Hi, gear and pulley shops keep asking us for a CNC vertical slotting machine. They cut keyways and splines in bored steel parts, mostly on worn manual machines with an operator standing in the oil. I want an enclosed one that we can build about 100 times a year. It should sell for around €35,000, so aim for a build cost under €22,000.

The parts are up to 600 mm across and 250 kg, with bores up to 100 mm and keyways up to 150 mm long. We need 2.5 kN at the tool anywhere in the cutting stroke, and 100 full strokes a minute. The work needs 250 mm of powered travel in both horizontal directions. Heavy parts arrive on an overhead crane, so the hook has to reach the clamping position. Customers will keep their clamps for 14 mm T-slots and their tool bars with 32 mm Weldon shanks.

With its doors shut, the machine has to stand in a bay 2.4 m square and 2.4 m high. The usual forklift takes 2.5 tonnes, so stay under that. Power is 380 V three-phase, 50 Hz, fused at 16 A. Chips and coolant must stay inside, and opening any door to the work must stop the drives.

---

**Reach, stroke and the frame**

A 600 mm part with a 100 mm bore puts its far rim up to 350 mm behind the tool. I set 400 mm from the tool's axis to the column. The sight glass on the column's face takes 9 mm of that. A 150 mm keyway needs run-out at both ends, so the stroke is 180 mm.

A portal frame would be stiffer than an open C, but its legs would have to stand more than 850 mm apart (a 600 mm part plus 250 mm of travel), and its beam would cross the crane's way. I choose the C. Its column carries 2.5 kN × 645 mm = 1.6 kN·m. The two 18 mm side walls alone, 490 mm deep, have a section modulus of 1.44 million mm³, so the stress is about 1.1 N/mm². Stiffness decides here, not strength. Base and column are therefore deep, cored grey iron castings, joined by six M20 screws and two dowels.

**From 1,500 rpm to a cutting stroke**

A ball screw could drive the ram directly. At 100 strokes of 180 mm a minute the ram peaks at π × 0.18 × 100 / 60 = 0.94 m/s. A screw of 10 mm lead would then turn at 5,650 rpm and reverse 200 times a minute. A crank does this with a motor that never reverses.

The motor is a 3.7 kW servo giving 23.5 N·m at 1,500 rpm. A reduction of 12.5 gives 120 strokes a minute. A single belt from a 28-tooth pulley would need a 350-tooth wheel, 891 mm across, on a column head 400 mm wide. So the belt does 28:50, and two gear pairs, 34:68 and 20:70, do the rest inside the column, with a pump to oil them.

With 92 % efficiency the crank gets 23.5 × 12.5 × 0.92 = 270 N·m. With a 90 mm crank and a 220 mm rod, the ram's top speed is 1.082 times the pin's. The least force in the stroke is therefore 270 / (0.09 × 1.082) = 2.77 kN.

**Setting the stroke and holding the ram**

The crank pin stands on a block in the disc's T-slot, at 10 to 90 mm radius. A screw sets it and an M20 nut clamps it. A second screw shifts the ram by 80 mm against its rod, so that tool bars of different lengths reach the work. Two M16 studs clamp that setting.

The rod pushes 165 mm behind the tool's axis, which tips the ram with 2.5 × 0.165 = 0.41 kN·m. The ram runs in a 55° dovetail, and at least 370 mm of it stays in the guide, so the two forces that hold it there are at least 1.1 kN each. Two screwed strips form the flanks, and set screws take up wear. The tool head is rigid. Its sleeve takes the 32 mm shank right from its face, because a socket set 24 mm back behind a 44 mm mouth would ask every thicker bar for a neck. The sleeve's flange is only 6 mm thick, so that the tool screw, 24 mm above the face, still sits 18 mm above the head's foot. The table feeds when a switch reports the ram at the top, and backs off for the upstroke.

**A table that takes blows**

The table is 600 × 320 mm with three 14 mm T-slots, and travels 300 mm in X and Y. Linear rails would need no scraping, but they would take every blow on rolling contacts. I keep plain sliding ways. A 250 kg part and the cut make 5 kN on about 50,000 mm² of X way, or 0.1 N/mm². The Y ways begin 165 mm either side of the middle, and X moves only 150 mm each way, so the weight of a centred part always acts between them.

Both axes use the same 32 × 5 ball screw, supports and 6 N·m servo. That keeps the buying list short, for the price. Thrust is 6 × 2π × 0.9 / 0.005 = 6.8 kN.

**Letting the hook in and keeping the coolant in**

Hinged front doors would swing some 440 mm into the aisle and need a separate flap above. Instead, two sliding doors are bent back over the opening, so sliding them apart also opens the way for the rope. About 725 mm is clear between them. The roof stays open over the ram.

A 3 mm tray runs round the front and both sides of the base. Its floor falls 1.5 % to two chip baskets at the rear, and a 60 mm coaming keeps coolant off the base. The coolant tank stands on its own feet under the right basket and is drawn out rearward. Tongue switches on the front doors and coded sensors on the side doors feed a safety relay. A key switch that bridged them for setting up would let the drives run at an open door, so there is no bridge, and setting up is done with the doors shut.

**What 100 a year allows**

Sand casting suits the base, column, saddle, table, gearbox cover, guide housing and ram. Patterns pay at this number, metal moulds would not. Most of the castings get draft, and their cores and pockets have rounded corners. In the base, raised pads carry the Y screw's supports, so that the channel's floor between them stays as cast.

Panels are laser-cut and folded from 2 mm sheet, which needs no press tools. It does ask for bend reliefs, and rubber pieces to close them. Gears and shafts are turned from 42CrMo4 and the gear teeth hobbed and induction hardened. Blocks, pins and lugs are cut from stock.

Servos, drives, control, ball screws, bearings, belts, the Y way covers, pumps, switches and latches are bought.

**Order of assembly**

The base is levelled and takes the saddle, Y screw and table. The column follows, then the shafts from behind, the gearbox cover, motor and belt. The crank disc goes on next, and the guide housing with the rod already inside. The ram is offered up and its strips set. The tray slides in from the front round the machine, and the panels, doors, cabinet and console stand on or beside it. Piping, wiring and interlock tests come last.

**Check against the brief**

- Keyway 150 mm: met, with a 180 mm stroke.
- Part 600 mm across with a 100 mm bore: met. It needs 350 mm, and 391 mm is free at the sight glass.
- 2.5 kN anywhere in the stroke: to be tested. The motor gives 2.77 kN at the fastest point, but guide friction comes off that. If too little is left, a 60-tooth input pulley with a longer belt would give 3.3 kN at 100 strokes.
- 100 strokes a minute: met, 120.
- Travel 250 mm: met, 300 mm on both axes. A 600 mm part centred on the table meets the column after 250 mm in Y.
- Part of 250 kg: met on way pressure, 0.1 N/mm² where handbooks allow slow iron ways about 1. Accuracy under that load is to be tested.
- Crane access: to be tested. The way is open from the front to above the table, but with the table run fully forward, a rope over its middle hangs only 49 mm in front of the ram's clamp studs. The hook block has to be measured against that gap; if it is too wide, the table must run further forward.
- T-slots: met. Tool shanks: met, also for bars thicker than 44 mm, since the socket begins at the sleeve's face.
- Bay: met, about 2.01 × 2.13 × 2.10 m over lugs, handwheel and signal lamp.
- Mass under 2.5 t: met by estimate, about 2.0 t dry. To be weighed. The forks enter from the side, which puts the load's middle about 1 m out. Trucks are usually rated at 0.5 m and lift less at 1 m. What the buyer's truck lifts there has to be asked; if it is less than the machine weighs, a larger truck is needed.
- 16 A supply: met by estimate, 6.5 kW / (1.73 × 380 × 0.85) = 11.6 A.
- Chips and coolant inside, and stopping on an open door: to be tested. Nothing bridges the door switches. If the ram runs on longer than a hand takes to reach it, the doors need locks.
- Build cost: not costed, so under €22,000 is open; the parts list must be priced before release. The shared feed parts, the tool-free sheet metal and the sand castings serve it.

Two weak spots are missed safety needs, and must be cured. The open roof needs a check on reaching over the walls. It must get a cover with a door switch, opened only for the crane; its height over the ram has to be worked out. The ram's brake acts through the main belt, so the ram must be parked at the bottom before that is slackened, and a broken belt leaves it unheld. A spring brake on the input shaft must hold it without the belt; its torque and room have to be worked out.

The others stay open too, and their cures aren't in the model yet. The servo's torque limit is the only overload protection. Near the stroke's ends the crank multiplies its force, so a shear element between rod and ram has to be worked out. At the bottom of the stroke the ram uncovers about 130 mm of the slot into the crank chamber; a shield on the ram must close it. Spent oil from the ways and rod drips into the enclosure, and so into the coolant; the tank needs a skimmer.

Neither the roof cover nor the brake on the input shaft is in the model that follows. Both hold up its release.

design.py (build123d, millimetres) builds the pieces and their assembly, and ends with product, the parts list, where each made piece names the folder of its shop programs. Its other words: bodies: what moves as one, the first standing still; joins: how the copies of a body hold; joints: a tree, each at 0 in the pose drawn; stops: copies that meet at the end of a range; loops: pins that close a linkage; couples: gears, screws, belts and cables; cables: drawn only; order: each copy with the way it comes from, and how far; show: about six seconds of the product at work; beside: lies by the product; slings: cloth or cord fast to two bodies; carries: the load of its use; yearly: how many are made in a year; spec: the ratings, loads, sizes and flows of such a product; drives: what moves each axis; tools: tool points with their payload; fills: oil, gas, sand, potting or vacuum in a vessel, not drawn. Part 1 of 11:

FILE: design.py
"""Enclosed CNC vertical slotting machine: 180 stroke, 600 x 320 table, 300 x 300 travel.

x runs from the ram's centre, y from the enclosure's front, z from the floor. Castings, panels and what is
fitted to them are dimensioned from these datums; round and repeated pieces stand on their own axis, along z.
"""
import math
from functools import cache
from itertools import cycle

from build123d import *


X, Y, Z = Vector(1, 0, 0), Vector(0, 1, 0), Vector(0, 0, 1)
SIDES = (-1, 1)


def about(middle, width):
    return (middle - width / 2, middle + width / 2)


def grown(span, by):
    return (span[0] - by, span[1] + by)


def spaced(first, last, count):
    return [first + (last - first) * k / (count - 1) for k in range(count)]


# ---------------------------------------------------------------- sizes: capacity
STROKE, LEAST_STROKE, RAM_SETTING = 180, 20, 80
TRAVEL, OVERTRAVEL = 300, 6  # the limit switches trip 2 past the travel, and the buffers are met at 6
TOOL_Y, THROAT = 670, 400
WAY_PLAY, PIN_PLAY, PRESS, BEARING_FIT = 0.04, 0.05, 0.06, 0.02  # the last is m5 on a shaft and N7 in a housing, for the taper rollers
BALL_FIT, BALL_SLIP, BALL_FLOAT, BORE_LEAD = 0.01, 0.02, 0.5, 1.5  # the ball bearings are k5 on their shafts, slide in H7 bores and have end float
BUSH_CLOSES, SLEEVE_CLOSES = 0.05, 0.03  # by so much the bores of the rod's bushes and the tool sleeve shrink as they are pressed in
DOVETAIL, WAY_LAND = 55, 2
DOVETAIL_RUN = 1 / math.tan(math.radians(DOVETAIL))
RELIEF_W, RELIEF_DEPTH = 2, 0.3  # undercuts at turned and ground shoulders
DRAFT, POCKET_DRAFT, BLEND_R, PAD_H, PAD_R = 1, 2, 6, 8, 3  # of the castings
LEAN = math.tan(math.radians(DRAFT))

# base
WALL, RIB, CORE_R = 18, 14, 15
PLINTH_X, PLINTH_Y, PLINTH_Z = 340, (290, 1620), (15, 188)
BED_X, BED_RIBS_Y = 230, (680, 1080, 1420)
Y_WAY_X, Y_WAY_Z = (165, 255), (412, 440)
FORK_POCKETS_Y, FORK_POCKET_TOP = ((430, 650), (1150, 1370)), 75
LEVEL_POINTS = [(s * 298, y) for s in SIDES for y in (350, 950, 1540)]
NICHE_W, NICHE_FLOOR, MOUNT_D, MOUNT_H, MOUNT_THREAD, MOUNT_TOP = 84, 80, 80, 13, 20, 130
DECK, REAR_NICHE_TOP, NICHE_BOSS, WAY_RUN_OUT = PLINTH_Z[1] - PAD_H, PLINTH_Z[1], 44, 6
COLUMN_DOWELS, COLUMN_DOWEL_D, COLUMN_DOWEL_L = [(-282, 1228), (282, 1402)], 16, 50

# column
COLUMN_Y, COLUMN_Z = (TOOL_Y + THROAT, 1560), (400, 1600)
COLUMN_FOOT_X, COLUMN_X, COLUMN_STEP, COLUMN_BLEND = 315, 200, 937, 25
HEAD_Y, HEAD_LOW, ARCH_R = 915, 1235, 130
BOLT_RECESS_X, BOLT_RECESS_Z, BOLT_SUNK = 250, (442, 600), 2
BEARING_WALL_Y, BEARING_WALL_TOP = (1385, 1415), 1285
GEAR_WINDOW_X, GEAR_WINDOW_Z = 160, (980, 1560)
GEAR_COVER_X, GEAR_COVER_Y, GEAR_COVER_Z = 198, (COLUMN_Y[1], 1595), (945, 1595)
OIL_LEVEL, SIGHT_THREAD, PLUG_THREAD, PLUG_PITCH = 1010, 27, 16, 1.5
FILLER_AT, DRAIN_AT = (0, 1330, COLUMN_Z[1]), (120, GEAR_COVER_Y[1], 992)
EYE_POINTS = [(s * 140, 1230, COLUMN_Z[1]) for s in SIDES]
EYE_THREAD, EYE_DEPTH, SPOT_FACE = 20, 34, 44
MOTOR_WINDOW, MOTOR_VENTS, OIL_PASSAGES = (240, 250), [(s * 230, 830) for s in SIDES], [(s * 110, OIL_LEVEL) for s in SIDES]
CORD_D, CORD_GROOVE, CORD_GROOVE_DEPTH, CORD_OUT, GEAR_WINDOW_R = 3, 4, 2.3, 6, 30  # the cover's seal

# table and saddle
TABLE_L, TABLE_W, TABLE_Y, TABLE_Z = 600, 320, 600, (560, 640)
T_THROAT, T_HEAD, T_HEAD_H, T_DEPTH, T_PITCH = 14, 24, 9, 25, 80  # T-slot 14, ISO 299
GUTTER_W, GUTTER_RIM, GUTTER_DEPTH = 50, 14, 30
X_WAY_HALF, X_WAY_TOP, X_WAY_END, X_GIB = 95, 586, 460, 10
TABLE_UNDER = X_WAY_TOP + 2
SADDLE_X, SADDLE_Y, SADDLE_LOW, SADDLE_TOP = 310, about(TABLE_Y, 320), Y_WAY_Z[0] - WAY_PLAY, 515
BEAM_X, BEAM_Y, BEAM_LOW, CHANNEL_Y = 665, about(TABLE_Y, 284), 460, about(TABLE_Y, 120)
Y_GIB, KEEPER_T, KEEPER_IN = 10, 16, 235
END_PLATE_Y, END_PLATE_Z, END_PLATE_T, X_PLATE_T = about(TABLE_Y, 294), (460, 604), 6, 20
Y_RANGE = (TOOL_Y - TRAVEL / 2 - TABLE_Y, TOOL_Y + TRAVEL / 2 - TABLE_Y)
SADDLE_EYES, LIFTING_THREAD = [(a * 560, TABLE_Y + b * 101, TABLE_Z[0]) for a in SIDES for b in SIDES], 12
TABLE_CORNER, GUTTER_R, GUTTER_DRAIN = 4, 11, 12
SADDLE_DRAINS, SADDLE_DRAIN = [(s * 630, CHANNEL_Y[0] + 14, BEAM_LOW) for s in SIDES], 16  # the right one also takes the limit switches' cables

# way oil and wipers
OIL_PORT, OIL_PORT_DEPTH, OIL_GALLERY, OIL_HOLE, OIL_GROOVE, OIL_GROOVE_DEPTH = 8, 10, 6, 4, 5, 1  # ports M8x1
SADDLE_GALLERY_Z, TABLE_GALLERY_Z, GUIDE_GALLERY_Y = 450, 600, 763
METER_L, METER_W, METER_T, METER_PITCH, METER_OUTLET, METER_INLET, METER_HOLES = 80, 18, 17, 16, 42, 52, [(s * 32, 0) for s in SIDES]
ELBOW_HIGH, ELBOW_REACH, NUT_PORT, NUT_OUTLET_IN = 11, 16, 6, 25  # a ball nut's port is M6x1; its tube is joined just inside the slide's edge
WAY_WIPER_H, WAY_WIPER_T, WAY_WIPER_HOLES_UP, Y_WIPER_L, X_WIPER_L, X_FLAT_MIDDLE = 15, 2.5, 10, 90, 34, 125
LIMIT_D, LIMIT_L, LIMIT_GAP, LIMIT_ASIDE, LIMIT_UP, LIMIT_PROUD, LIMIT_HOLES = 12, 30, 4, 47, 20, 8, [(-22, 0), (-33, 0)]

# feed drives: 32 x 5 ball screws in BK25 and BF25 supports
SCREW_D, LEAD, SCREW_THREAD = 32, 5, 640
JOURNAL_D, JOURNAL_L, DRIVE_END_D, DRIVE_END_L, TAIL_L = 25, 75, 20, 40, 20
SUPPORT_W, SUPPORT_H, SUPPORT_AXIS, SUPPORT_EARS, SUPPORT_TOP, SUPPORT_HOLES = 106, 80, 48, 70, 64, 85
FIXED_L, FIXED_INNER, FIXED_ROWS, FREE_L, FREE_BEARING = 42, 58, (12, 34), 30, 15
NUT_D, NUT_L, NUT_FLANGE, NUT_FLANGE_T, NUT_FLATS, NUT_CIRCLE = 50, 65, 80, 12, 62, 65  # ball nut 32, DIN 69051
NUT_ANGLES = (0, 45, 135, 180, 225, 315)
BRACKET_W, BRACKET_L, BRACKET_UNDER = 110, 60, 38
X_SCREW_Z, Y_SCREW_Z = TABLE_UNDER - SUPPORT_AXIS, Y_WAY_Z[1] - SUPPORT_AXIS
X_SHOULDER, Y_SHOULDER, X_NUT, Y_NUT = 500, 350, 130, 620
COUPLING_D, COUPLING_L, COUPLING_HUB = 55, 69, 27
STOP_ASIDE, END_BUFFER_D, END_BUFFER_L, END_BUFFER_UP, END_BUFFER_THREAD = 48, 20, 10, 21, 6
STOP_BLOCK, STOP_POST, STOP_FOOT, STOP_SCREW_AT = (34, 20, 32), 12, 16, (-33, 0)
PACKER_SPAN, PACKER_W, PACKER_T, PACKER_ASIDE = (-48, -8), 28, 6, 128
FEED_MOTOR = dict(square=130, circle=145, hole=9, spigot=110, spigot_h=6, flange=12, shaft=22, reach=55, length=156)  # servo 130
MAIN_MOTOR = dict(square=180, circle=200, hole=13.5, spigot=114.3, spigot_h=3.2, flange=18, shaft=35, reach=79, length=245)  # servo 180
Y_BELT = dict(pitch=5, width=25, teeth=100, wheels=(36, 36), inset=0.57, back=1.1, hub=10)
MAIN_BELT = dict(pitch=8, width=30, teeth=140, wheels=(50, 28), inset=0.686, back=1.9, hub=14)
PULLEY_RIM, BELT_TAKE_UP = 1.5, 10
Y_PLATE, Y_PLATE_T, Y_PULLEY_Y, Y_CABLE_WAY = (224, 196), 12, Y_SHOULDER - JOURNAL_L, (-30, 108)

# way covers
COVER_T, COVER_FLANGE, HOOD_WIPER_T = 1.5, 2, 5
X_HOOD_W, X_HOOD_Z, X_HOOD_STEP, X_HOOD_UPSTAND, TABLE_HOOD_L, SADDLE_HOOD_L, WIPER_W = 310, (523, 612), 5, 632, 350, 208, 18
Y_COVER_W, Y_COVER_LOW, Y_COVER_H, Y_COVER_UPSTAND, Y_COVER_BOX, Y_COVER_STEP, Y_COVER_RIDGE = 550, 400, 78, 108, 200, 4, 8
Y_COVER_HOLES, Y_COVER_END_HOLES = ([(s * x, 98) for s in SIDES] for x in (180, 90))
Y_COVER_END, BELT_COVER_X, BELT_COVER_SCREW_X = 145, 125, 195
BELLOWS_W, BELLOWS_H, BELLOWS_LOW, BELLOWS_FOLD, BELLOWS_FOLDS = 570, 75, 405, 24, 11

# main drive
CRANK_Z, CRANK_R, ROD_L = 1390, STROKE / 2, 220
BULL_MODULE, BULL_TEETH, LAY_PINION_TEETH = 4, 70, 20
LAY_MODULE, LAY_TEETH, INPUT_TEETH = 3, 68, 34
PRESSURE_ANGLE, BACKLASH, HOB_CORNER = 20, 0.2, 0.25
LAY_Z = CRANK_Z - BULL_MODULE * (BULL_TEETH + LAY_PINION_TEETH) / 2
INPUT_Z = LAY_Z - LAY_MODULE * (LAY_TEETH + INPUT_TEETH) / 2
FRONT_BEARING = dict(bore=60, outside=110, width=23.75, cone=22, cup=19)  # 30212
REAR_BEARING = dict(bore=50, outside=90, width=21.75, cone=20, cup=17)  # 30210
BALL_BORE, BALL_OUTSIDE, BALL_W, BALL_SPLIT = 35, 72, 17, 46.8  # 6207
BALL_BEARINGS_Y = (BEARING_WALL_Y[1] - BALL_W, COLUMN_Y[1])
CAP_D, CAP_Y, CAP_CIRCLE, FRONT_BEARING_Y, FRONT_BOSS_END, SHIM_T = 156, (980, 990), 134, 1000, 1040, 0.5
MAIN_SEAL, INPUT_SEAL, CAP_LIP = (60, 80, 8), (35, 52, 7), 9
OIL_PUMP_D, OIL_PUMP_L, OIL_PUMP_FLANGE_T, OIL_PUMP_SPIGOT, OIL_PUMP_HOLES = 56, 40, 8, 30, [(0, s * 42) for s in SIDES]
PUMP_DRIVE_D, PUMP_DRIVE_FLAT, PUMP_DRIVE_Y, ROTOR_D, ROTOR_SPAN = 12, 4.5, (1593, 1611), 30, (2, 18)
JET_Z, JET_L, SUCTION_HIGH, SUCTION_REACH = 1547, 100, 14, 26
DRAW_THREAD, DRAW_DEPTH, PULLER_THREAD, PULLER_DEPTH, PULLER_HOLES = 16, 32, 12, 22, [(0, s * 75, 0) for s in SIDES]
DISC_SEAT, BULL_SEAT, GEAR_SEAT, PULLEY_SEAT = 55, 60, 40, 30
BULL_HUB_Y, BULL_FACE, LAY_PINION_Y = (1425, 1495), 50, (1432, 1488)
BULL_HUB_D, BULL_WEB, BULL_RIM = 100, 20, 236
GEAR_HUB_Y, GEAR_FACE, PINION_FACE = (1495, 1540), 35, 39
MAIN_PULLEY_Y, MAIN_PLATE_T, MAIN_PLATE, JACK_BLOCK, JACK_GAP = 1598, 20, (340, 290), (70, 20, 20), 15
DISC_D, DISC_Y, DISC_HUB_D, DISC_HUB_END, SHAFT_NOSE = 250, (858, 908), 100, 978, 926
DISC_WEB, KEYWAY_START = 11, 19  # the hub's bore is blind: its floor is the end plate for the shaft's bolt
CRANK_THROAT, CRANK_LIP, CRANK_SLOT, CRANK_SLOT_DEPTH, CRANK_BLOCK_L, CRANK_PLATE_T = 30, 15, 50, 40, 50, 10
CRANK_SLOT_R, KEY_ROOM, SQUARE_L = 20, (24, 22), 14
DISC_FLAT, CRANK_SLOT_END = CRANK_R + CRANK_BLOCK_L / 2, (LEAST_STROKE - CRANK_BLOCK_L) / 2 - CRANK_SLOT_R
SETTING_D, SETTING_PITCH, SETTING_NECK, SETTING_SQUARE = 16, 2, 12, 9
STROKE_SCREW_DEPTH = (CRANK_LIP + CRANK_SLOT_DEPTH) / 2
PIN_D, BUSH_D, ROD_EYE, ROD_SHANK, ROD_Y, ROD_FLOAT = 40, 48, 70, 40, (820, 850), 0.2
ROD_CUP, ROD_CUP_WALL, ROD_CUP_TOP, ROD_CUP_R, ROD_NIPPLE_UP = (50, 20, 10), 4, 40, 6, 50  # the cup is longer than its swing of 33 under the drip
STUD_D, STUD_HOLE, CRANK_WASHER_T, CRANK_BLOCK_SUNK, CRANK_BLOCK_BAR = 20, 20.5, 4, 1, 65
CRANK_PIN_Z = CRANK_Z + CRANK_R
RAM_PIN_Z = CRANK_PIN_Z + ROD_L
KEYS = {20: (6, 6, 3.5), 22: (6, 6, 3.5), 30: (8, 7, 4), 35: (10, 8, 5), 40: (12, 8, 5), 55: (16, 10, 6), 60: (18, 11, 7)}  # DIN 6885: width, height, depth in the shaft
KEY_L, KEY_AIR = {20: 28, 22: 28, 30: 36, 35: 32, 40: 36, 55: 45, 60: 56}, 0.3

# head and ram
GUIDE_X, GUIDE_FRONT, GUIDE_Z, GUIDE_WALL_BACK = 150, 718, (HEAD_LOW, 1790), 775
GUIDE_FLANGE_X, GUIDE_FLANGE_T, CRANK_ROOM_D, ROD_ROOM_TOP, ROD_ENTRY_TOP = 196, 25, 276, 1773, 1589
HATCH_Y, HATCH_Z, HATCH_R, HATCH_DEPTH, KEY_HOLE, KEY_SEAT = (777, 852), about(CRANK_Z, 160), 12, 55, 22, 30
RAM_X, RAM_Y, RAM_Z, RAM_NECK_Y = 64, (630, 750), (1103, 1785), 716
RAM_WING = RAM_X + (RAM_Y[1] - RAM_NECK_Y) * DOVETAIL_RUN
STRIP_X, STRIP_SCREW_X, STRIP_SCREWS_Z, STRIP_TAKE_UP = 122, 108, spaced(1254, 1766, 5), 1
STRIP_T, FLANK_HOLE = RAM_Y[1] - RAM_NECK_Y, 20
RAM_WIPER_X, RAM_WIPER_Y, RAM_WIPER_T, RAM_WIPER_BITE = 143, (720, 770), 3, 0.2
RAM_PAD_W, RAM_PAD_Y, RAM_PAD_Z, RAM_SLOT_W, RAM_SLOT_Z = 68, 626, (1412, 1670), 30, (1423, 1655)
CLAMP_W, CLAMP_T, CLAMP_Z, CLAMP_STUDS_Z, CLAMP_STUD_D, CLAMP_STUD_L = 58, 22, (1516, 1660), (1550, 1630), 16, 110
RAM_BLOCK_W, RAM_BLOCK_Y, RAM_BLOCK_Z, RAM_PIN_Y = 72, (655, 746), (1510, RAM_PIN_Z + 35), 770
HEIGHT_SCREW_Y, HEIGHT_SHANK_D, HEIGHT_COLLAR_D, HEIGHT_COLLAR_H, HEIGHT_NUT_L, RETAINER_D, RETAINER_T, RETAINER_SUNK = 700, 20, 28, 10, 40, 64, 6, 24
TOOL_HEAD_FRONT, TOOL_HEAD_STEP, TOOL_HEAD_TOP, RAM_SHOULDER = 618, 645, 1330, 1345
HEAD_SCREW_Z, TOOL_SCREW_D = 1275, 16
TOOL_BORE, SLEEVE_D, SLEEVE_L, SLEEVE_FLANGE, SLEEVE_FLANGE_T = 32, 56, 52, 90, 6  # Weldon 32, DIN 1835 B
SHANK_L, SHANK_FLAT = 60, 24  # the socket begins at the sleeve's face, and the shank's end bears on the head
TOOL_BUSH_D, TOOL_BUSH_FLANGE, TOOL_BUSH_T, TOOL_BUSH_CIRCLE = 26, 54, 18, 39
TOOL_SEAT_Z = RAM_Z[0] - SLEEVE_FLANGE_T
TOOL_SCREW_Z = TOOL_SEAT_Z + SHANK_FLAT  # in the closed flat of the Weldon shank, 14 wide and 2 deep
DOG_X, DOG_Y, DOG_Z, DOG_W, DOG_L = (-78, -60), 658, 1480, 20, 42
DOG_SEAT = (about(DOG_Y, DOG_W + 6), about(DOG_Z, DOG_L + 6))
SENSOR_COVER_FRONT, SENSOR_COVER_EDGE, SENSOR_COVER_Z, SENSOR_BRACKET_X = 640, -74, (1233, 1796), -123
VALVE_AT = (166, 762, 1240)

# enclosure
SHEET, TRAY_SHEET = 2, 3
HALF_W, BACK, DEPTH, TOP, CHAMFER, OPENING = 980, 1550, 1860, 1750, 75, 440
TRAY_Z, TRAY_SEAM, TRAY_LEDGE, FLANGE = (PLINTH_Z[1], 410), 110, 102, 32
TRAY_FLOOR, WALL_Z, ROOF_UNDER = TRAY_Z[0] + TRAY_SHEET, (TRAY_Z[1], TOP), TOP - SHEET
LEG, LEG_WALL, LEG_CORNER, LEG_LOW, LEG_PLATE_T, FOOT_D, FOOT_THREAD = 40, 4, 6, 58, 12, 50, 12
LEG_POINTS = [(-957, 100), (710, 100), (-957, 965), (957, 965)]
LUG, LUG_HOLE = (26, 40, 52), 12
LUG_POINTS = [(-990, 112, 110), (743, 106, 124), (-990, 965, 132), (990, 965, 132), (-980, 285, 136), (-982, 1110, 136)]
AIR_RECESS_X, AIR_RECESS_Z, AIR_RECESS_DEPTH, AIR_COUPLER_AT = (854, 940), (218, 268), 32, (876, 250)
TRAY_FALL = 0.015  # the floor falls to the rear, to a chip basket on each side of the column
FALL_ANGLE = math.degrees(math.atan(TRAY_FALL))
BASKETS_AT, BASKET, BASKET_T, BASKET_EAR = [(s * 680, 1440) for s in SIDES], (260, 180, 30), 1, 15  # the tank's rim passes under them
DRAIN_PAN_X, DRAIN_PAN_Y, DRAIN_PAN_LOW, PAN_OUTLET_AT, HOSE_STUB = (-830, -530), (1335, 1700), 70, (1660, 110), (28, 32, 45)  # stub: bore, outside, long
COAMING_H, COAMING_GAP, WELL_FRONT, TRAY_SEAL_W = 60, 8, 70, 10  # round the base, and round a well through which the Y motor comes out
COAMING_X, COAMING_STEP, COAMING_TOP = BED_X + COAMING_GAP, COLUMN_Y[0] - COAMING_GAP - 1, TRAY_FLOOR + COAMING_H
COAMING_HOLES, LID_HOLES = [(y, TRAY_FLOOR + COAMING_H / 2) for y in spaced(400, 1000, 4)], [(y, COAMING_TOP - 12) for y in (110, 250)]
LID_L, LID_SKIRT, LID_GAP, LID_FALL, LID_GROMMET = 217, 35, 3, 3, (150, 67)
FRONT_DEPTH, JAMB, SILL_TOP, SILL_CAP_LOW, SILL_CAP_T = 190, 44, 579, 531, 1.5
TRACK_Y, TRACK_LOW, TRACK_START = (FRONT_DEPTH, 320), 1708, {-1: OPENING, 1: 364}
ROOF_X, ROOF_END, ROOF_LOW, SIDE_RETURN, REAR_LAP = 540, 1440, 1700, 810, (500, 540)
REAR_BOLTS_Z, WELD_STUD_FOOT, WELD_STUD_ROOM = (450, 765, 1080, 1395, 1700), (7.5, 0.8), 10
LEDGE_DRAIN, LEDGE_DRAINS, LEDGE_SEAL_W = (60, 16), [(x, 57) for x in spaced(-825, 825, 16)], 16  # what runs off the doors falls back into the tray
SEAL_T, SEAL_W, SEAL_BITE, COLUMN_GAP = 6, 16, 1.8, 2  # of the splash walls' rubber strips
HOOD_X, HOOD_BACK, HOOD_Z = 324, 1680, (415, 1620)
HOOD_OPENING, HATCH_LAP = (about(0, 350), (490, 1140)), 26  # passes the belt and the motor on its plate
DUCT_X, DUCT_Y, DUCT_NOSE, DUCT_TOP = (700, 826), (-155, 1620), -110, 1808
CROSS_DUCT_LOW, CROSS_DUCT_LIP = 1680, 22

# sliding doors
DOOR_W, DOOR_EDGE, DOOR_SHUT, DOOR_SPARE = 540, 359, 1, 5
DOOR_Y, DOOR_Z, DOOR_KNEE, DOOR_RETURN, DOOR_LIP = (48, 93), (445, 1696), (98, 1650), 255, 1728
DOOR_WINDOW, DOOR_WINDOW_Z = (300, 700), 1150
PANE_T, PANE_LAP, PANE_R = 6, 26, 20
PANE_GASKET_T, PANE_GASKET_GAP, PANE_HOLE = 2, 1.7, 8  # the holes let the pane grow with heat
HANDLE_IN, HANDLE_Z, HANDLE_W, HANDLE_T, HANDLE_OUT, HANDLE_POSTS = 35, (817, 1415), 32, 22, 58, 500
RAIL_X, RAIL_Y, RAIL_LEG, RAIL_T, DOOR_STOP = 945, 68, 30, 4, (20, 14, 50)
BUFFER, BUFFER_THREAD, BUFFER_UP = 15, 4, 40
SHOE, SHOE_TAIL = (188, 8, 35), 68  # the bar that runs in the top guide stands out behind the door
HOOKS_IN, HOOK_W, HOOK_HOLES, HOOK_OVER, HOOK_GAP = (110, 410), 34, [(s * 9, 490) for s in SIDES], 470, 1.5
ROLLER_D, ROLLER_ROOT, ROLLERS_IN = 46, 40, (60, 460)
ROLLER_Z = TRAY_Z[1] + RAIL_LEG + ROLLER_ROOT / 2
SWITCH_X, SWITCH_TOP, SWITCH_W, SWITCH_L, TONGUE_DOWN, TONGUE_IN = 472, 780, 31, 96, 14, 520

# hinged doors
SIDE_DOOR, SIDE_WINDOW, SIDE_DOOR_Y, SIDE_DOOR_Z = (770, 870), (420, 570), {-1: 930, 1: 1110}, 1145
DOOR_DEPTH, DOOR_GAP, REBATE, LATCH_IN, LATCH_THREAD = 22, 3, 18, 98, 20
DOOR_GASKET, DOOR_GASKET_GAP = (10, 6), 4
GUARD_SENSOR, GUARD_SENSOR_ALONG, GUARD_SENSOR_HOLES = (72, 25, 15), -150, [(s * 28, 0) for s in SIDES]
SENSOR_IN, SENSOR_NOSE, SENSOR_GAP, SENSOR_SPACER, MAGNET_PILLAR = 8, 20, 4, 4, 30  # sensor and magnet face each other in line, clear of the steel
HINGE_D, HINGE_PIN, HINGE_L, HINGE_OUT, HINGE_IN = 12, 7, 30, 6.5, 120

# console
CONSOLE_X, CONSOLE_FRONT, CONSOLE_Z, CONSOLE_R = (450, 905), -165, (852, 1056, 1557, 1755), 42
POCKET_X, POCKET_Z, POCKET_BACK = (550, 805), (923, 1023), -12
PANEL, PANEL_CUT, PANEL_HOLES, PANEL_T = (400, 200), (372, 172), (382, 182), 5
PANEL_X, CNC_Z, OPERATOR_Z = 681, 1408, 1205
TOWER_AT, TOWER_THREAD = (580, -70, CONSOLE_Z[3]), 20
PENDANT_AT, CORD_AT, CUP_AT = (520, CONSOLE_FRONT, 964), (505, -104, CONSOLE_Z[0]), (503, 0, 645)

# cabinet and services
CABINET_X, CABINET_Z, CABINET_DOOR = (-HALF_W, -360), (200, TOP), (520, 1400)
CABINET_MIDDLE = (sum(CABINET_X) / 2, sum(CABINET_Z) / 2)
CABINET_LEGS = [(x, y) for x in (-880, -400) for y in grown((BACK, DEPTH), -30)]
GEAR_PLATE_W, GEAR_PLATE_T, GEAR_PLATE_Z, GEAR_PLATE_Y = 470, 5, (320, 1630), 1580  # on the plate, u runs from its middle toward the door's latch, w out from its face
MAIN_DRIVE, FEED_DRIVE = (135, 290, 230), (80, 180, 180)
DRIVES, DRIVES_U, DRIVES_LOW, DRIVE_EAR, DRIVE_EAR_T = (MAIN_DRIVE, FEED_DRIVE, FEED_DRIVE), (110, -25, -135), 1280, 26, 4
DOWN, UP = SIDES
PLUG = (34, 12, 18)
PLUGS = {"supply": (1, DOWN, 0.5), "control": (-1, DOWN, 0.5), "motor": (1, DOWN, 0.85), "encoder": (-1, DOWN, 0.85),
         "options": (-1, UP, 0.5), "bus in": (-1, UP, 0.85), "bus out": (1, UP, 0.85)}  # side, end, share of the drive's depth
RESISTOR, RESISTOR_AT = (215, 60, 30), (-78, 1560)
DIN_RAIL_L, DIN_RAILS_Z, TERMINALS, WIRE_ENTRY = 380, (1060, 820, 580), 16, 4
RAIL_GEAR = {  # rail, copies, (width, height, depth of the shoulders and of the front, poles); each rail from the hinges on
    "Pump contactor": (0, 1, (45, 58, 56, 80, 4)), "Pump breaker": (0, 1, (45, 89, 52, 80, 3)), "Main contactor": (0, 1, (45, 85, 72, 104, 4)), "Line filter": (0, 1, (70, 110, 45, 70, 3)),
    "Main breaker": (0, 1, (54, 85, 52, 76, 3)), "Isolator": (0, 1, (54, 70, 52, 72, 3)), "Supply breaker": (0, 1, (36, 85, 52, 76, 2)),
    "Relay": (1, 3, (15.5, 78, 40, 78, 2)), "IO module": (1, 1, (110, 100, 60, 82, 12)), "Safety relay": (1, 2, (22.5, 100, 96, 122, 4)),
    "Control breaker": (1, 1, (18, 85, 52, 76, 1)), "Power supply": (1, 1, (63, 125, 118, 120, 3)),
    "Mains terminal": (2, 3, (10, 48, 38, 49, 1)), "Minus block": (2, 1, (50, 30, 28, 32, 8)), "Plus block": (2, 1, (50, 30, 28, 32, 8)), "Terminal": (2, TERMINALS, (6.2, 72, 38, 54, 1)),
}
END_CLAMP, BRIDGE_ROWS = (9.5, 46, 28, 35, 0), (-8, 8)
WIREWAY_W, WIREWAY_H, WIREWAY_WALL, WIREWAY_SLOT, WIREWAY_PITCH = 40, 60, 1.5, 8, 15
WIREWAYS_Z, RISER_U, RISER_Z = (1180, 940, 700, 460), (GEAR_PLATE_W - WIREWAY_W) / 2, (425, 1580)
WIREWAY_L, RISER_L = 2 * RISER_U - WIREWAY_W - 4, RISER_Z[1] - RISER_Z[0]
EARTH_BAR, EARTH_BAR_Z, EARTH_WAYS = (230, 12, 10), 385, [k * WIREWAY_PITCH for k in range(-6, 7)]
GLAND_THREAD, GLAND_L, GLAND_ROOM, CONDUITS = 16, 20, 26, ((40, 38), (32, 28))  # X and Y conduit: thread of the fittings, outside
MOTOR_LINES, PUMP_LINES = [(1630, z) for z in spaced(870, 765, 4)], [(1700, z) for z in (300, 335, 265)]  # where cables leave the cabinet's side
DUCT_LINES, MAINS_AT = (1585, 1712), (-480, 1700, CABINET_Z[0])
WALL_LINES, HEAD_LINES, AIR_LINE = [(x, 1660) for x in spaced(-945, -855, 4)], [(120, 1640), (160, 1640)], (700, 345)  # where lines pass the rear wall
SWITCH_LINE, CONSOLE_LINES, ROOF_LINE, LIMIT_LINES = (600, 1090), (sum(DUCT_X) / 2, -55), (800, 715), (-70, 215)  # the front wall, the console's top, the roof and the pulley guard
SADDLE_SPAN, SADDLE_HIGH, SADDLE_FOOT, SWITCH_RUN, SENSOR_RUN = 30, 16, 12, 660, 668  # cable saddles, and the heights of the cables to the door switches and the left guard sensor
TANK_X, TANK_Y, TANK_LOW, TANK_TOP, TANK_LID_FRONT, TANK_LID_T, PUMP_AT = (390, 930), (1200, 1850), 20, 156, 1580, 6, (680, 1770)
TANK_LEGS = [(x, y) for x in grown(TANK_X, LEG / 2) for y in grown(TANK_Y, -LEG)]  # the tank stands free, and is drawn out rearward to be cleaned
LUBE_AT, AIR_UNIT_AT = (475, BACK, 230), (880, BACK, 345)
OIL_LINE, OIL_CLIP_AT, CONDUIT_HOLES = (350, 345), (COLUMN_FOOT_X, 1120, 345), [(735, 1410), (725, 880)]
CONDUIT_END, CONDUIT_BRACKET_W = (770, TABLE_Y, 375), 180
TANK_BAFFLE_Y, TANK_BAFFLE_TOP, TANK_DRAIN_Z, TANK_GAUGE_AT, TANK_BOSS = 1690, 105, TANK_LOW + 19, (820, TANK_Y[1], 98), (28, 12, 22)  # boss: across, long, spigot
LID_BAR, LID_BAR_HOLES, TANK_HANDLE, TANK_HANDLE_Z = (20, 240, 10), [(0, s * 90) for s in SIDES], (120, 32, 20), 130  # handle: span, high, wide


def belt_centres(belt):
    r1, r2 = (n * belt["pitch"] / math.tau for n in belt["wheels"])
    free = belt["pitch"] * belt["teeth"] - math.pi * (r1 + r2)
    return (free + math.sqrt(free ** 2 - 8 * (r1 - r2) ** 2)) / 4


Y_MOTOR_Z, MAIN_MOTOR_Z = Y_SCREW_Z - belt_centres(Y_BELT), INPUT_Z - belt_centres(MAIN_BELT)

# ---------------------------------------------------------------- features
CUT, KEEP = Mode.SUBTRACT, Mode.INTERSECT
STANDING = (Align.CENTER, Align.CENTER, Align.MIN)
PLANES = {"x": (Plane.YZ, X), "y": (Plane.XZ, Y), "z": (Plane.XY, Z)}


def seat(point, way, across=None):
    """The place of a piece whose origin lies at point, with its z along way and its x along across."""
    return Location(Plane(origin=point, z_dir=way, x_dir=across or (Y if abs(way.X) > 0.5 else X)))


def spot(place, *point):
    return (place * Pos(*point)).position


def heading(place, way=Z):
    return spot(place, *way) - place.position


def swung(point, turn):
    """The place of a second copy, turned about a point."""
    return Pos(*point) * Rot(*turn) * Pos(*point).inverse()


def upright(place):
    """The same place on a wall, with its y up."""
    return seat(place.position, heading(place), Z.cross(heading(place)))


def ring(circle, angles):
    return [(circle / 2 * math.cos(math.radians(a)), circle / 2 * math.sin(math.radians(a))) for a in angles]


def outline(*points, r=0):
    with BuildSketch() as sketch:
        with BuildLine():
            Polyline(*points, close=True)
        make_face()
        if r:
            fillet(sketch.vertices(), r)
    return sketch.sketch


def symmetric(*half, middle=0, r=0):
    return outline(*[(middle + u, v) for u, v in half], *[(middle - u, v) for u, v in reversed(half) if u], r=r)


def oblong(u, v, r=0):
    (u0, u1), (v0, v1) = sorted(u), sorted(v)
    return outline((u0, v0), (u1, v0), (u1, v1), (u0, v1), r=r)


def discs(d, *centres):
    with BuildSketch() as sketch:
        with Locations(*(centres or [(0, 0)])):
            Circle(d / 2)
    return sketch.sketch


def tiles(width, height, centres):
    with BuildSketch() as sketch:
        with Locations(*centres):
            Rectangle(width, height)
    return sketch.sketch


def slots(length, width, *centres, turn=0):
    with BuildSketch() as sketch:
        with Locations(*(centres or [(0, 0)])):
            SlotOverall(length, width, rotation=turn)
    return sketch.sketch


def hexagon(flats):
    with BuildSketch() as sketch:
        RegularPolygon(flats / 2, 6, major_radius=False)
    return sketch.sketch


def pad(sketch, axis, span, mode=Mode.ADD):
    """Extrudes a sketch over a span of an axis. The sketch lies in (y, z), (x, z) or (x, y)."""
    plane, way = PLANES[axis]
    extrude(sketch.moved(Pos(way * min(span)) * plane.location), amount=max(span) - min(span), dir=way, mode=mode)


def drafted(sketch, axis, start, end, mode=Mode.ADD, angle=DRAFT):
    """Like pad, but the sketch lies at start and narrows toward end."""
    plane, way = PLANES[axis]
    for face in sketch.faces():
        solid = Solid.extrude_taper(face if face.normal_at().Z > 0 else -face, Z * abs(end - start), angle)
        solid = solid if (end - start) * plane.z_dir.dot(way) > 0 else solid.mirror(Plane.XY)
        add(solid.moved(Pos(way * start) * plane.location), mode=mode)


def room(sketch, axis, span):
    """A core's shape: a sketch with round corners over a span, blended at both ends."""
    with BuildPart(mode=Mode.PRIVATE) as core:
        pad(sketch, axis, span)
        fillet(core.faces().filter_by(Axis((0, 0, 0), PLANES[axis][1])).edges(), BLEND_R)
    return core.part


def blend(piece, r=PAD_R, **spans):
    """Rounds the edges whose middles lie within spans of x, y and z, or at a level; x holds for both sides."""
    def within(point):
        at = {"x": abs(point.X), "y": point.Y, "z": point.Z}
        return all(abs(at[axis] - span) < 0.01 if isinstance(span, (int, float)) else span[0] - 0.01 < at[axis] < span[1] + 0.01 for axis, span in spans.items())
    fillet([edge for edge in piece.edges() if within(edge @ 0.5)], r)


def blend_pads(casting, axis, level, r=PAD_R):
    """Blends all that stands on the casting's faces at a level."""
    way = PLANES[axis][1]
    floors = [face for face in casting.faces().filter_by(Axis((0, 0, 0), way)) if math.isclose(face.center().dot(way), level)]
    fillet([edge for face in floors for wire in face.inner_wires() for edge in wire.edges()], r)


def zigzag(middle, swing, first, last, count):
    return [(middle + swing * (-1) ** k, along) for k, along in enumerate(spaced(first, last, count))]


def oil_groove(corners):
    with BuildSketch() as sketch:
        for a, b in zip(corners, corners[1:]):
            SlotCenterPoint((Vector(a) + Vector(b)) / 2, b, OIL_GROOVE)
    return sketch.sketch


def block(x, y, z, mode=Mode.ADD):
    pad(oblong(x, y), "z", z, mode)


def turned(*profile, mode=Mode.ADD):
    """Revolves a profile of (diameter, z) about z."""
    revolve(outline(*[(d / 2, z) for d, z in profile]).moved(Plane.XZ.location), Axis.Z, mode=mode)


def stepped(start, *steps, bore=0, lead=0.5, relief=False):
    """A turned piece from start through steps of (diameter, end), with a lead-in at both ends; relief undercuts its shoulders."""
    profile, z = [], start
    for d, end in steps:
        rise = d - profile[-1][0] if profile and relief else 0
        if rise > 1:
            profile[-1:] = undercut(d - rise, z, -1)[::-1]
        profile += [*(undercut(d, z, 1) if rise < -1 else [(d, z)]), (d, end)]
        z = end
    if lead:
        first, last = steps[0][0], steps[-1][0]
        profile = [(first - 2 * lead, start), (first, start + lead), *profile[1:-1], (last, z - lead), (last - 2 * lead, z)]
    turned((bore, start), *profile, (bore, z))


def undercut(d, shoulder, side):
    return [(d - 2 * RELIEF_DEPTH, shoulder), (d - 2 * RELIEF_DEPTH, shoulder + side * RELIEF_W), (d, shoulder + side * RELIEF_W)]


def drill(points, way, d, depth, start=0, mode=CUT):
    with Locations(*[seat(Vector(p) + way * start, way) for p in points]):
        Cylinder(d / 2, depth - start, align=STANDING, mode=mode)


def tapped(points, way, d, depth, pitch):
    drill(points, way, d, depth)
    drill(points, way, d - pitch, depth + 2 * pitch)


def bore_leads(points, way, d):
    with Locations(*[seat(p, way) for p in points]):
        Cone(d / 2 + BORE_LEAD, d / 2, BORE_LEAD, align=STANDING, mode=CUT)


def oil_feeds(*feeds):
    """Each feed is a port, its gallery, and a hole from there to an outlet in a way."""
    for port, outlet in feeds:
        way, deep, across = gallery(port, outlet)
        tapped([port.position], way, OIL_PORT, OIL_PORT_DEPTH, 1)
        drill([port.position], way, OIL_GALLERY, deep + OIL_HOLE)
        drill([outlet], across.normalized(), OIL_HOLE, across.length)


def gallery(port, outlet):
    way = -heading(port)
    deep = (Vector(outlet) - port.position).dot(way)
    return way, deep, port.position + way * deep - Vector(outlet)


def keyseat(d, middle):
    width, _, depth = KEYS[d]
    pad(slots(KEY_L[d], width, (0, middle), turn=90), "x", (d / 2 - depth, d / 2 + PRESS), CUT)


def keyed_bore(d, span):
    width, height, depth = KEYS[d]
    pad(discs(d), "z", span, CUT)
    block((0, d / 2 + height - depth + KEY_AIR), about(0, width), span, CUT)


def turn_of(a, b, c):
    return math.copysign(1, (b - a).cross(c - b).Z)


def fold(*path, t=SHEET, r=None, side=None):
    """The section of a bent sheet. The path follows the face that is outside at the first bend; r gives other inside radii than t, by corner."""
    points = [Vector(p) for p in path]
    side = side or turn_of(*points[:3])
    normals = [Z.cross((b - a).normalized()) * side for a, b in zip(points, points[1:])]
    edges, ends = [], []
    for depth in (0, t):
        last = first = points[0] + normals[0] * depth
        for k, (n1, n2) in enumerate(zip(normals, normals[1:]), 1):
            inward, inside = turn_of(*points[k - 1:k + 2]) * side, (r or {}).get(k, t)
            reach = inside + t if inward > 0 else -inside
            centre = points[k] + (n1 + n2) * (reach / (1 + n1.dot(n2)))
            arc = [centre + n * (depth - reach) for n in (n1, (n1 + n2).normalized(), n2)]
            edges += [Edge.make_line(last, arc[0]), Edge.make_three_point_arc(*arc)]
            last = arc[2]
        ends.append((first, points[-1] + normals[-1] * depth))
        edges.append(Edge.make_line(last, ends[-1][1]))
    return Face(Wire(edges + [Edge.make_line(a, b) for a, b in zip(*ends)]))


def lip(axis, span, *path, t=SHEET):
    """Bends a flange off a sheet's edge, with a relief at each end. The path starts on the sheet and turns at its edge."""
    start, corner, after = (Vector(p) for p in path[:3])
    root, side = corner + (start - corner).normalized() * 2.5 * t, turn_of(start, corner, after)
    pad(fold(root, corner, t=t, side=side), axis, (min(span) - t, max(span) + t), CUT)
    pad(fold(root, *path[1:], t=t), axis, span)


def pan(axis, u, v, floor, rim, t=SHEET):
    """A sheet with four sides folded up from floor to rim; its corners are welded shut, and drawn with their weld gap"""
    plane, way = PLANES[axis]
    floor, rim = (level * plane.z_dir.dot(way) for level in (floor, rim))
    bend_end = floor + math.copysign(2.5 * t, rim - floor)
    with BuildPart() as folded:
        pad(fold((u[0], rim), (u[0], floor), (u[1], floor), (u[1], rim), t=t), "y", v)
        for edge, inward in zip(v, (t, -t)):
            lip("x", (u[0] + 3 * t, u[1] - 3 * t), (sum(v) / 2, floor), (edge, floor), (edge, rim), t=t)
            block((u[0] + t + 0.2, u[1] - t - 0.2), (edge, edge + inward), (bend_end, rim))
    add(folded.part.moved(plane.location))


def mirrored(piece):
    with BuildPart() as other:
        add(piece)
        mirror(about=Plane.YZ, mode=Mode.REPLACE)
    return other.part


# ---------------------------------------------------------------- places
def on_shaft(y, z):
    """On a shaft of the main drive: z runs rearward, x down toward the keys."""
    return seat((0, y, z), Y, -Z)


def on_crank(y):
    """On the main shaft: z runs rearward, x up toward the crank pin and the keys."""
    return seat((0, y, CRANK_Z), Y, Z)


X_SCREW, Y_SCREW = seat((X_SHOULDER, TABLE_Y, X_SCREW_Z), -X, -Y), seat((0, Y_SHOULDER, Y_SCREW_Z), Y, -X)
FEED_SCREWS = (X_SCREW, Y_SCREW)
FEED_NUTS = (X_SCREW * Pos(0, 0, X_SHOULDER - X_NUT), Y_SCREW * Pos(0, 0, Y_NUT - Y_SHOULDER))
FREE_ENDS = [place * Pos(0, 0, SCREW_THREAD + FREE_BEARING / 2) for place in FEED_SCREWS]
X_MOTOR, Y_MOTOR = seat((BEAM_X + X_PLATE_T, TABLE_Y, X_SCREW_Z), -X, -Y), seat((0, PLINTH_Y[0], Y_MOTOR_Z), -Y, -Z)
MAIN_MOTOR_SEAT = on_shaft(COLUMN_Y[1], MAIN_MOTOR_Z)
Y_PULLEYS = [seat((0, Y_PULLEY_Y, z), -Y, -Z) for z in (Y_SCREW_Z, Y_MOTOR_Z)]
MAIN_PULLEYS = [on_shaft(MAIN_PULLEY_Y, z) for z in (INPUT_Z, MAIN_MOTOR_Z)]
PULLEY_HUB_WALL = 10
NUT_REACH = [(-TRAVEL / 2, BRACKET_L + TRAVEL / 2), (Y_RANGE[0], BRACKET_L + Y_RANGE[1])]
LIMITS, END_STOPS = ([seat(spot(place, aside, -SUPPORT_AXIS, end), Z, heading(place) * -s) for place, span in zip(FEED_NUTS, NUT_REACH) for s, end in zip(SIDES, grown(span, past))]
                     for aside, past in ((LIMIT_ASIDE, OVERTRAVEL + LIMIT_GAP), (-STOP_ASIDE, OVERTRAVEL)))
# The table never uncovers the channel left of its nut: there, switch and buffer stand on the saddle's end and meet the table's end face.
LIMITS[1], END_STOPS[1] = (Pos(-(TABLE_L + TRAVEL) / 2 - past, TABLE_Y + s * PACKER_ASIDE, TABLE_Z[0] + PACKER_T) for s, past in ((1, OVERTRAVEL + LIMIT_GAP), (-1, OVERTRAVEL)))
PACKED = (0, PACKER_T, 0, 0)
X_BRACKET_DOWELS, Y_BRACKET_DOWELS = ([spot(place, s * 28, SUPPORT_AXIS, BRACKET_L / 2 + s * 18) for s in SIDES] for place in FEED_NUTS)
LIMIT_FACE = seat((0, 0, LIMIT_UP), X)
Y_WAY_MIDDLE = sum(Y_WAY_X) / 2
Y_WIPERS = [seat((a * Y_WAY_MIDDLE, y, Y_WAY_Z[1]), Y * s, X * -s) for s, y in zip(SIDES, SADDLE_Y) for a in SIDES]
X_WIPERS = [seat((s * TABLE_L / 2, TABLE_Y + a * X_FLAT_MIDDLE, TABLE_Z[0]), X * s, Y * s) for s in SIDES for a in SIDES]
Y_GROOVES = [zigzag(s * Y_WAY_MIDDLE, s * 28, *grown(SADDLE_Y, -30), 5) for s in SIDES]
X_GROOVES = [[(x, y) for y, x in zigzag(TABLE_Y + s * X_FLAT_MIDDLE, -9, *about(0, TABLE_L - 60), 10)] for s in SIDES]  # each is fed at an outer corner, clear of dovetail and gib
HEAD_METER_Z = 1550
RAM_GROOVES = [zigzag(s * 62, s * 14, HEAD_LOW + 45, HEAD_METER_Z, 7) for s in SIDES]  # the ram covers these and the strips' grooves at every stroke and height
NUT_OUTLETS = [Vector(TABLE_L / 2 - NUT_OUTLET_IN, TABLE_Y, TABLE_UNDER), Vector(0, SADDLE_Y[0] + NUT_OUTLET_IN, Y_WAY_Z[1])]
NUT_FEED_ELBOWS = [seat(outlet, -Z, heading(place)) for outlet, place in zip(NUT_OUTLETS, FEED_NUTS)]
NUT_INLET = seat((0, NUT_FLATS / 2, -NUT_FLANGE_T / 2), Y, -Z)  # in the flange's flat
SADDLE_FEEDS = [(seat((s * SADDLE_X, outlet.Y, SADDLE_GALLERY_Z), X * s, Y), outlet)
                for s, outlet in ((1, Vector(*Y_GROOVES[1][2], Y_WAY_Z[1])), (1, NUT_OUTLETS[1]), (-1, Vector(*Y_GROOVES[0][2], Y_WAY_Z[1])))]
TABLE_FEEDS = [(seat((outlet.X, TABLE_Y + TABLE_W / 2, TABLE_GALLERY_Z), Y, -Z), outlet) for outlet in (Vector(*X_GROOVES[0][4], TABLE_Z[0]), Vector(*X_GROOVES[1][5], TABLE_Z[0]), NUT_OUTLETS[0])]
FLANK = seat((RAM_WING + WAY_PLAY - STRIP_T / 2 * DOVETAIL_RUN, RAM_NECK_Y + STRIP_T / 2, STRIP_SCREWS_Z[2]), Y.rotate(Axis.Z, DOVETAIL), X.rotate(Axis.Z, DOVETAIL))  # of the right strip
FLANK_GROOVE = zigzag(0, 8, -85, 85, 4)
FLANK_FEED = spot(FLANK, *FLANK_GROOVE[0], -FLANK_HOLE)
STRIPS = [Location(), swung((0, 0, STRIP_SCREWS_Z[2]), (0, 180, 0))]
STRIP_INLETS = [spot(place, FLANK_FEED.X, RAM_Y[1], FLANK_FEED.Z) for place in STRIPS]
BACK_INLETS = [Vector(groove[-1][0], RAM_Y[1], groove[-1][1]) for groove in reversed(RAM_GROOVES)]
RAM_FEEDS = [(seat((s * GUIDE_X, GUIDE_GALLERY_Y, outlet.Z), X * s, toward), outlet)
             for s, toward, outlet in ((1, Y, BACK_INLETS[0]), (1, -Z, STRIP_INLETS[0]), (-1, -Z, BACK_INLETS[1]), (-1, Z, STRIP_INLETS[1]))]
ROD_DRIP = seat((0, sum(ROD_Y) / 2, GUIDE_Z[1]), Z, X)
BEARING_DRIP = seat((0, FRONT_BEARING_Y - CAP_LIP / 2, COLUMN_Z[1] - 4), Z, -X)
OIL_PUMP = on_shaft(GEAR_COVER_Y[1], LAY_Z)
COVER_PORTS = [on_shaft(GEAR_COVER_Y[1], z) for z in (CRANK_Z + 30, JET_Z)]  # behind the rear taper bearing, and over the bull gear
OIL_ELBOWS = [*(port for port, _ in SADDLE_FEEDS + TABLE_FEEDS + RAM_FEEDS[:2]), ROD_DRIP, *(port for port, _ in RAM_FEEDS[2:]), BEARING_DRIP,
              *(OIL_PUMP * seat((-12, s * 12, OIL_PUMP_L), Z, -X) for s in SIDES), *COVER_PORTS]
PUMP_OUTLETS = OIL_ELBOWS[-4:-2]
SUCTION_ELBOWS = [seat((-DRAIN_AT[0], *DRAIN_AT[1:]), Y, Z), seat(spot(OIL_PUMP, 14, 0, OIL_PUMP_L), Y, -X)]
METERS = [seat((440, TABLE_Y, BEAM_LOW), -Z, -Y), seat((170, TABLE_Y + TABLE_W / 2, 622), Y, X), *(seat((s * GUIDE_X, 842, HEAD_METER_Z), X * s, Z * s) for s in (1, -1))]
OIL_CLIP, CLIP_REACH = seat(OIL_CLIP_AT, X, Z), 12
LID_BARS = [Pos(x, (TANK_LID_FRONT + TANK_Y[1]) / 2, TANK_TOP) for x in grown(TANK_X, -SHEET - LID_BAR[0] / 2)]
TANK_GAUGE, GAUGE_HOLES = seat(TANK_GAUGE_AT, Y, -X), [(0, s * 38) for s in SIDES]
FLOOR = swung((0, BACK - TRAY_SHEET, TRAY_Z[0]), (-FALL_ANGLE, 0, 0))  # the tray's floor and what is welded to it are drawn level
WELL_LID = FLOOR * Pos(0, WELL_FRONT - TRAY_SHEET, COAMING_TOP + LID_GAP) * Rot(LID_FALL, 0, 0)
LOOP_HOLE = WELL_LID * Pos(*LID_GROMMET, SHEET / 2)
PAN_OUTLET = seat(spot(FLOOR, DRAIN_PAN_X[1], *PAN_OUTLET_AT), X)
TANK_DRAINS = [seat((450, TANK_Y[1], TANK_DRAIN_Z), Y), seat((TANK_X[1], 1620, TANK_DRAIN_Z), X)]  # of the pump's side of the weir, and of the dirty side
PAN_DRAIN = seat((DRAIN_PAN_X[0] + 40, DRAIN_PAN_Y[1] - 30, DRAIN_PAN_LOW), -Z)
COOLANT_DRAINS = [*TANK_DRAINS, FLOOR * PAN_DRAIN]

TANK_INLET = seat((TANK_X[0], PAN_OUTLET.position.Y, PAN_OUTLET.position.Z), -X)
GROMMET_BORES = {16: 11, 20: 15, 35: 28, 50: 42}
GROMMETS = {  # by hole and wall: the middle of the wall, and its piece
    (35, SHEET): [(LOOP_HOLE, "Well lid-1")],
    (20, TRAY_SHEET): [(Pos(*LIMIT_LINES, TRAY_FLOOR - TRAY_SHEET / 2), "Pulley guard-1")],
    (16, SHEET): [(seat((SHEET / 2 - HOOD_X, *at), -X), "Belt hood-1") for at in MOTOR_LINES],
    (20, SHEET): [*((seat((x, BACK - 1.5 * SHEET, z), Y), "Rear wall middle-1") for x, z in HEAD_LINES),
                  (seat((SWITCH_LINE[0], SHEET / 2, SWITCH_LINE[1]), -Y), "Front housing right-1"), (Pos(*ROOF_LINE, TOP - SHEET / 2), "Roof right-1")],
    (50, SHEET): [(seat((CABINET_X[1] - SHEET / 2, *DUCT_LINES), X), "Cabinet-1"), (Pos(*CONSOLE_LINES, CONSOLE_Z[3] - SHEET / 2), "Console top-1")],
}
GLANDS = [*((seat((CABINET_X[1], *at), X), SHEET, "Cabinet-1") for at in MOTOR_LINES + PUMP_LINES), *((seat((x, BACK, z), Y), TRAY_SHEET, "Tray back right-1") for x, z in (AIR_LINE, OIL_LINE)),
          *((seat((x, BACK, z), -Y), SHEET, "Cabinet back-1") for x, z in WALL_LINES)]  # seat, wall, piece
CONDUIT_FITTINGS = [*(seat((*at, ROOF_UNDER), -Z) for at in CONDUIT_HOLES), seat(CONDUIT_END, -Z)]
DROP_Y, RISE_Y, HOSE_RISE_X = 1480, 1700, 395
CABLE_SADDLES = [(seat(point, out, along), piece) for piece, out, along, points in (
    ("Side wall left-1", X, Z, [(SHEET - HALF_W, DROP_Y, z) for z in (950, 1400)]),
    ("Side wall left-1", X, Y, [(SHEET - HALF_W, y, SWITCH_RUN) for y in (400, 850, 1300)]),
    ("Side wall right-1", -X, Z, [(HALF_W - SHEET, ROOF_LINE[1], 1610)]),
    ("Front housing left-1", Y, X, [(x, SHEET, SWITCH_RUN) for x in (-800, -580)]),
    ("Front housing right-1", Y, Z, [(SWITCH_LINE[0], SHEET, z) for z in (710, 950)]),
    ("Rear wall left-1", -Y, X, [(-700, BACK - SHEET, WALL_LINES[0][1])]),
    ("Rear wall middle-1", -Y, X, [(-400, BACK - 2 * SHEET, WALL_LINES[0][1])]),
    ("Rear wall middle-1", Y, Z, [(HOSE_RISE_X, BACK - SHEET, z) for z in (750, 1100, 1450)]),
    ("Tray side-2", -X, Y, [(HALF_W - TRAY_SHEET, y, AIR_LINE[1]) for y in (400, 830, 1260)]),
    ("Cabinet-1", -X, Z, [(CABINET_X[1] - SHEET, RISE_Y, z) for z in (1050, 1350, 1600)])) for point in points]
RIGHT_FOOT_END = HALF_W - FLANGE - 8  # the brake's punch passes the housing's return flange
CORNER_SEALS = [(seat((s * x, y, TRAY_Z[1]), Z, inward.cross(Z)), f"{panel} {hand}-1") for s, hand, outer in ((-1, "left", HALF_W - CHAMFER), (1, "right", RIGHT_FOOT_END + SEAL_T)) for panel, inward, points in (
    ("Front housing", Y, [(x, 0) for x in grown((OPENING + SHEET, outer), -SEAL_T / 2)]),
    ("Side wall", X * -s, [(HALF_W, y) for y in grown((FRONT_DEPTH + SHEET, BACK - 2 * SHEET), -SEAL_T / 2)]),
    ("Rear wall", -Y, [(x, BACK) for x in grown((REAR_LAP[1], SIDE_RETURN), -SEAL_T / 2)])) for x, y in points]
TABLE_HOODS = [seat((s * TABLE_L / 2, TABLE_Y, 0), Z, X * s) for s in SIDES]
SADDLE_HOODS = [seat((s * (BEAM_X + t), TABLE_Y, 0), Z, X * s) for s, t in zip(SIDES, (END_PLATE_T, X_PLATE_T))]
TABLE_HOOD_HOLES, SADDLE_HOOD_HOLES = [(s * 100, 624) for s in SIDES], [(s * 115, 590) for s in SIDES]
Y_COVER_BOXES = [seat((0, y, Y_COVER_LOW), -Y, X) for y in spaced(SADDLE_Y[0], Y_COVER_END + Y_COVER_BOX, 3)]
DISC = on_crank(DISC_Y[0])
RETAINER_TOP = RAM_Z[1] - RETAINER_SUNK + RETAINER_T
TOOL_BUSH = seat((0, TOOL_HEAD_FRONT, TOOL_SCREW_Z), -Y, Z)
COVER_DOWELS = [(s * 180, COLUMN_Y[1], z) for s, z in zip(SIDES, (1040, 1500))]
GUIDE_DOWELS = [(s * 175, HEAD_Y, z) for s, z in zip(SIDES, (1345, 1490))]
DOWEL_D, DOWEL_L = 10, 30
SIDE_DOORS = [seat((s * HALF_W, SIDE_DOOR_Y[s], SIDE_DOOR_Z), X * s, -Y) for s in SIDES]  # both are hinged at the rear: the right one is the left one on its head
CABINET_DOOR_SEAT = seat((CABINET_MIDDLE[0], DEPTH, CABINET_MIDDLE[1]), Y, -X)
HINGED_DOORS = [*((place, SIDE_DOOR) for place in SIDE_DOORS), (CABINET_DOOR_SEAT, CABINET_DOOR)]
HINGES = [[upright(place * Pos(-(w + DOOR_GAP) / 2, s * (h / 2 - HINGE_IN), 0)) for s in SIDES] for place, (w, h) in HINGED_DOORS]
LATCHES = [place * Pos(w / 2 - LATCH_IN, 0, 0) for place, (w, h) in HINGED_DOORS]
FRONT_PANES = [seat((s * (DOOR_EDGE + DOOR_W / 2), DOOR_Y[0], DOOR_WINDOW_Z), -Y, X) for s in SIDES]
HANDLES = [seat((s * (DOOR_EDGE + HANDLE_IN), DOOR_Y[0], sum(HANDLE_Z) / 2), -Y, X) for s in SIDES]
ROLLER_POINTS = [(s * (DOOR_EDGE + x), DOOR_Y[0] + SHEET, ROLLER_Z) for s in SIDES for x in ROLLERS_IN]
BUFFER_FACES = ((DOOR_SHUT + DOOR_W - SHEET, 1), (DOOR_EDGE + DOOR_W + DOOR_SPARE, -1))  # where the door's outer flange ends its travel, shut and open
BUFFERS = [seat((s * (x - way * BUFFER), RAIL_Y + RAIL_LEG - DOOR_STOP[1] / 2 - 1, TRAY_Z[1] + RAIL_T + BUFFER_UP), X * s * way) for s in SIDES for x, way in BUFFER_FACES]
FRAME_DEPTH = DOOR_DEPTH + DOOR_GASKET_GAP + SHEET
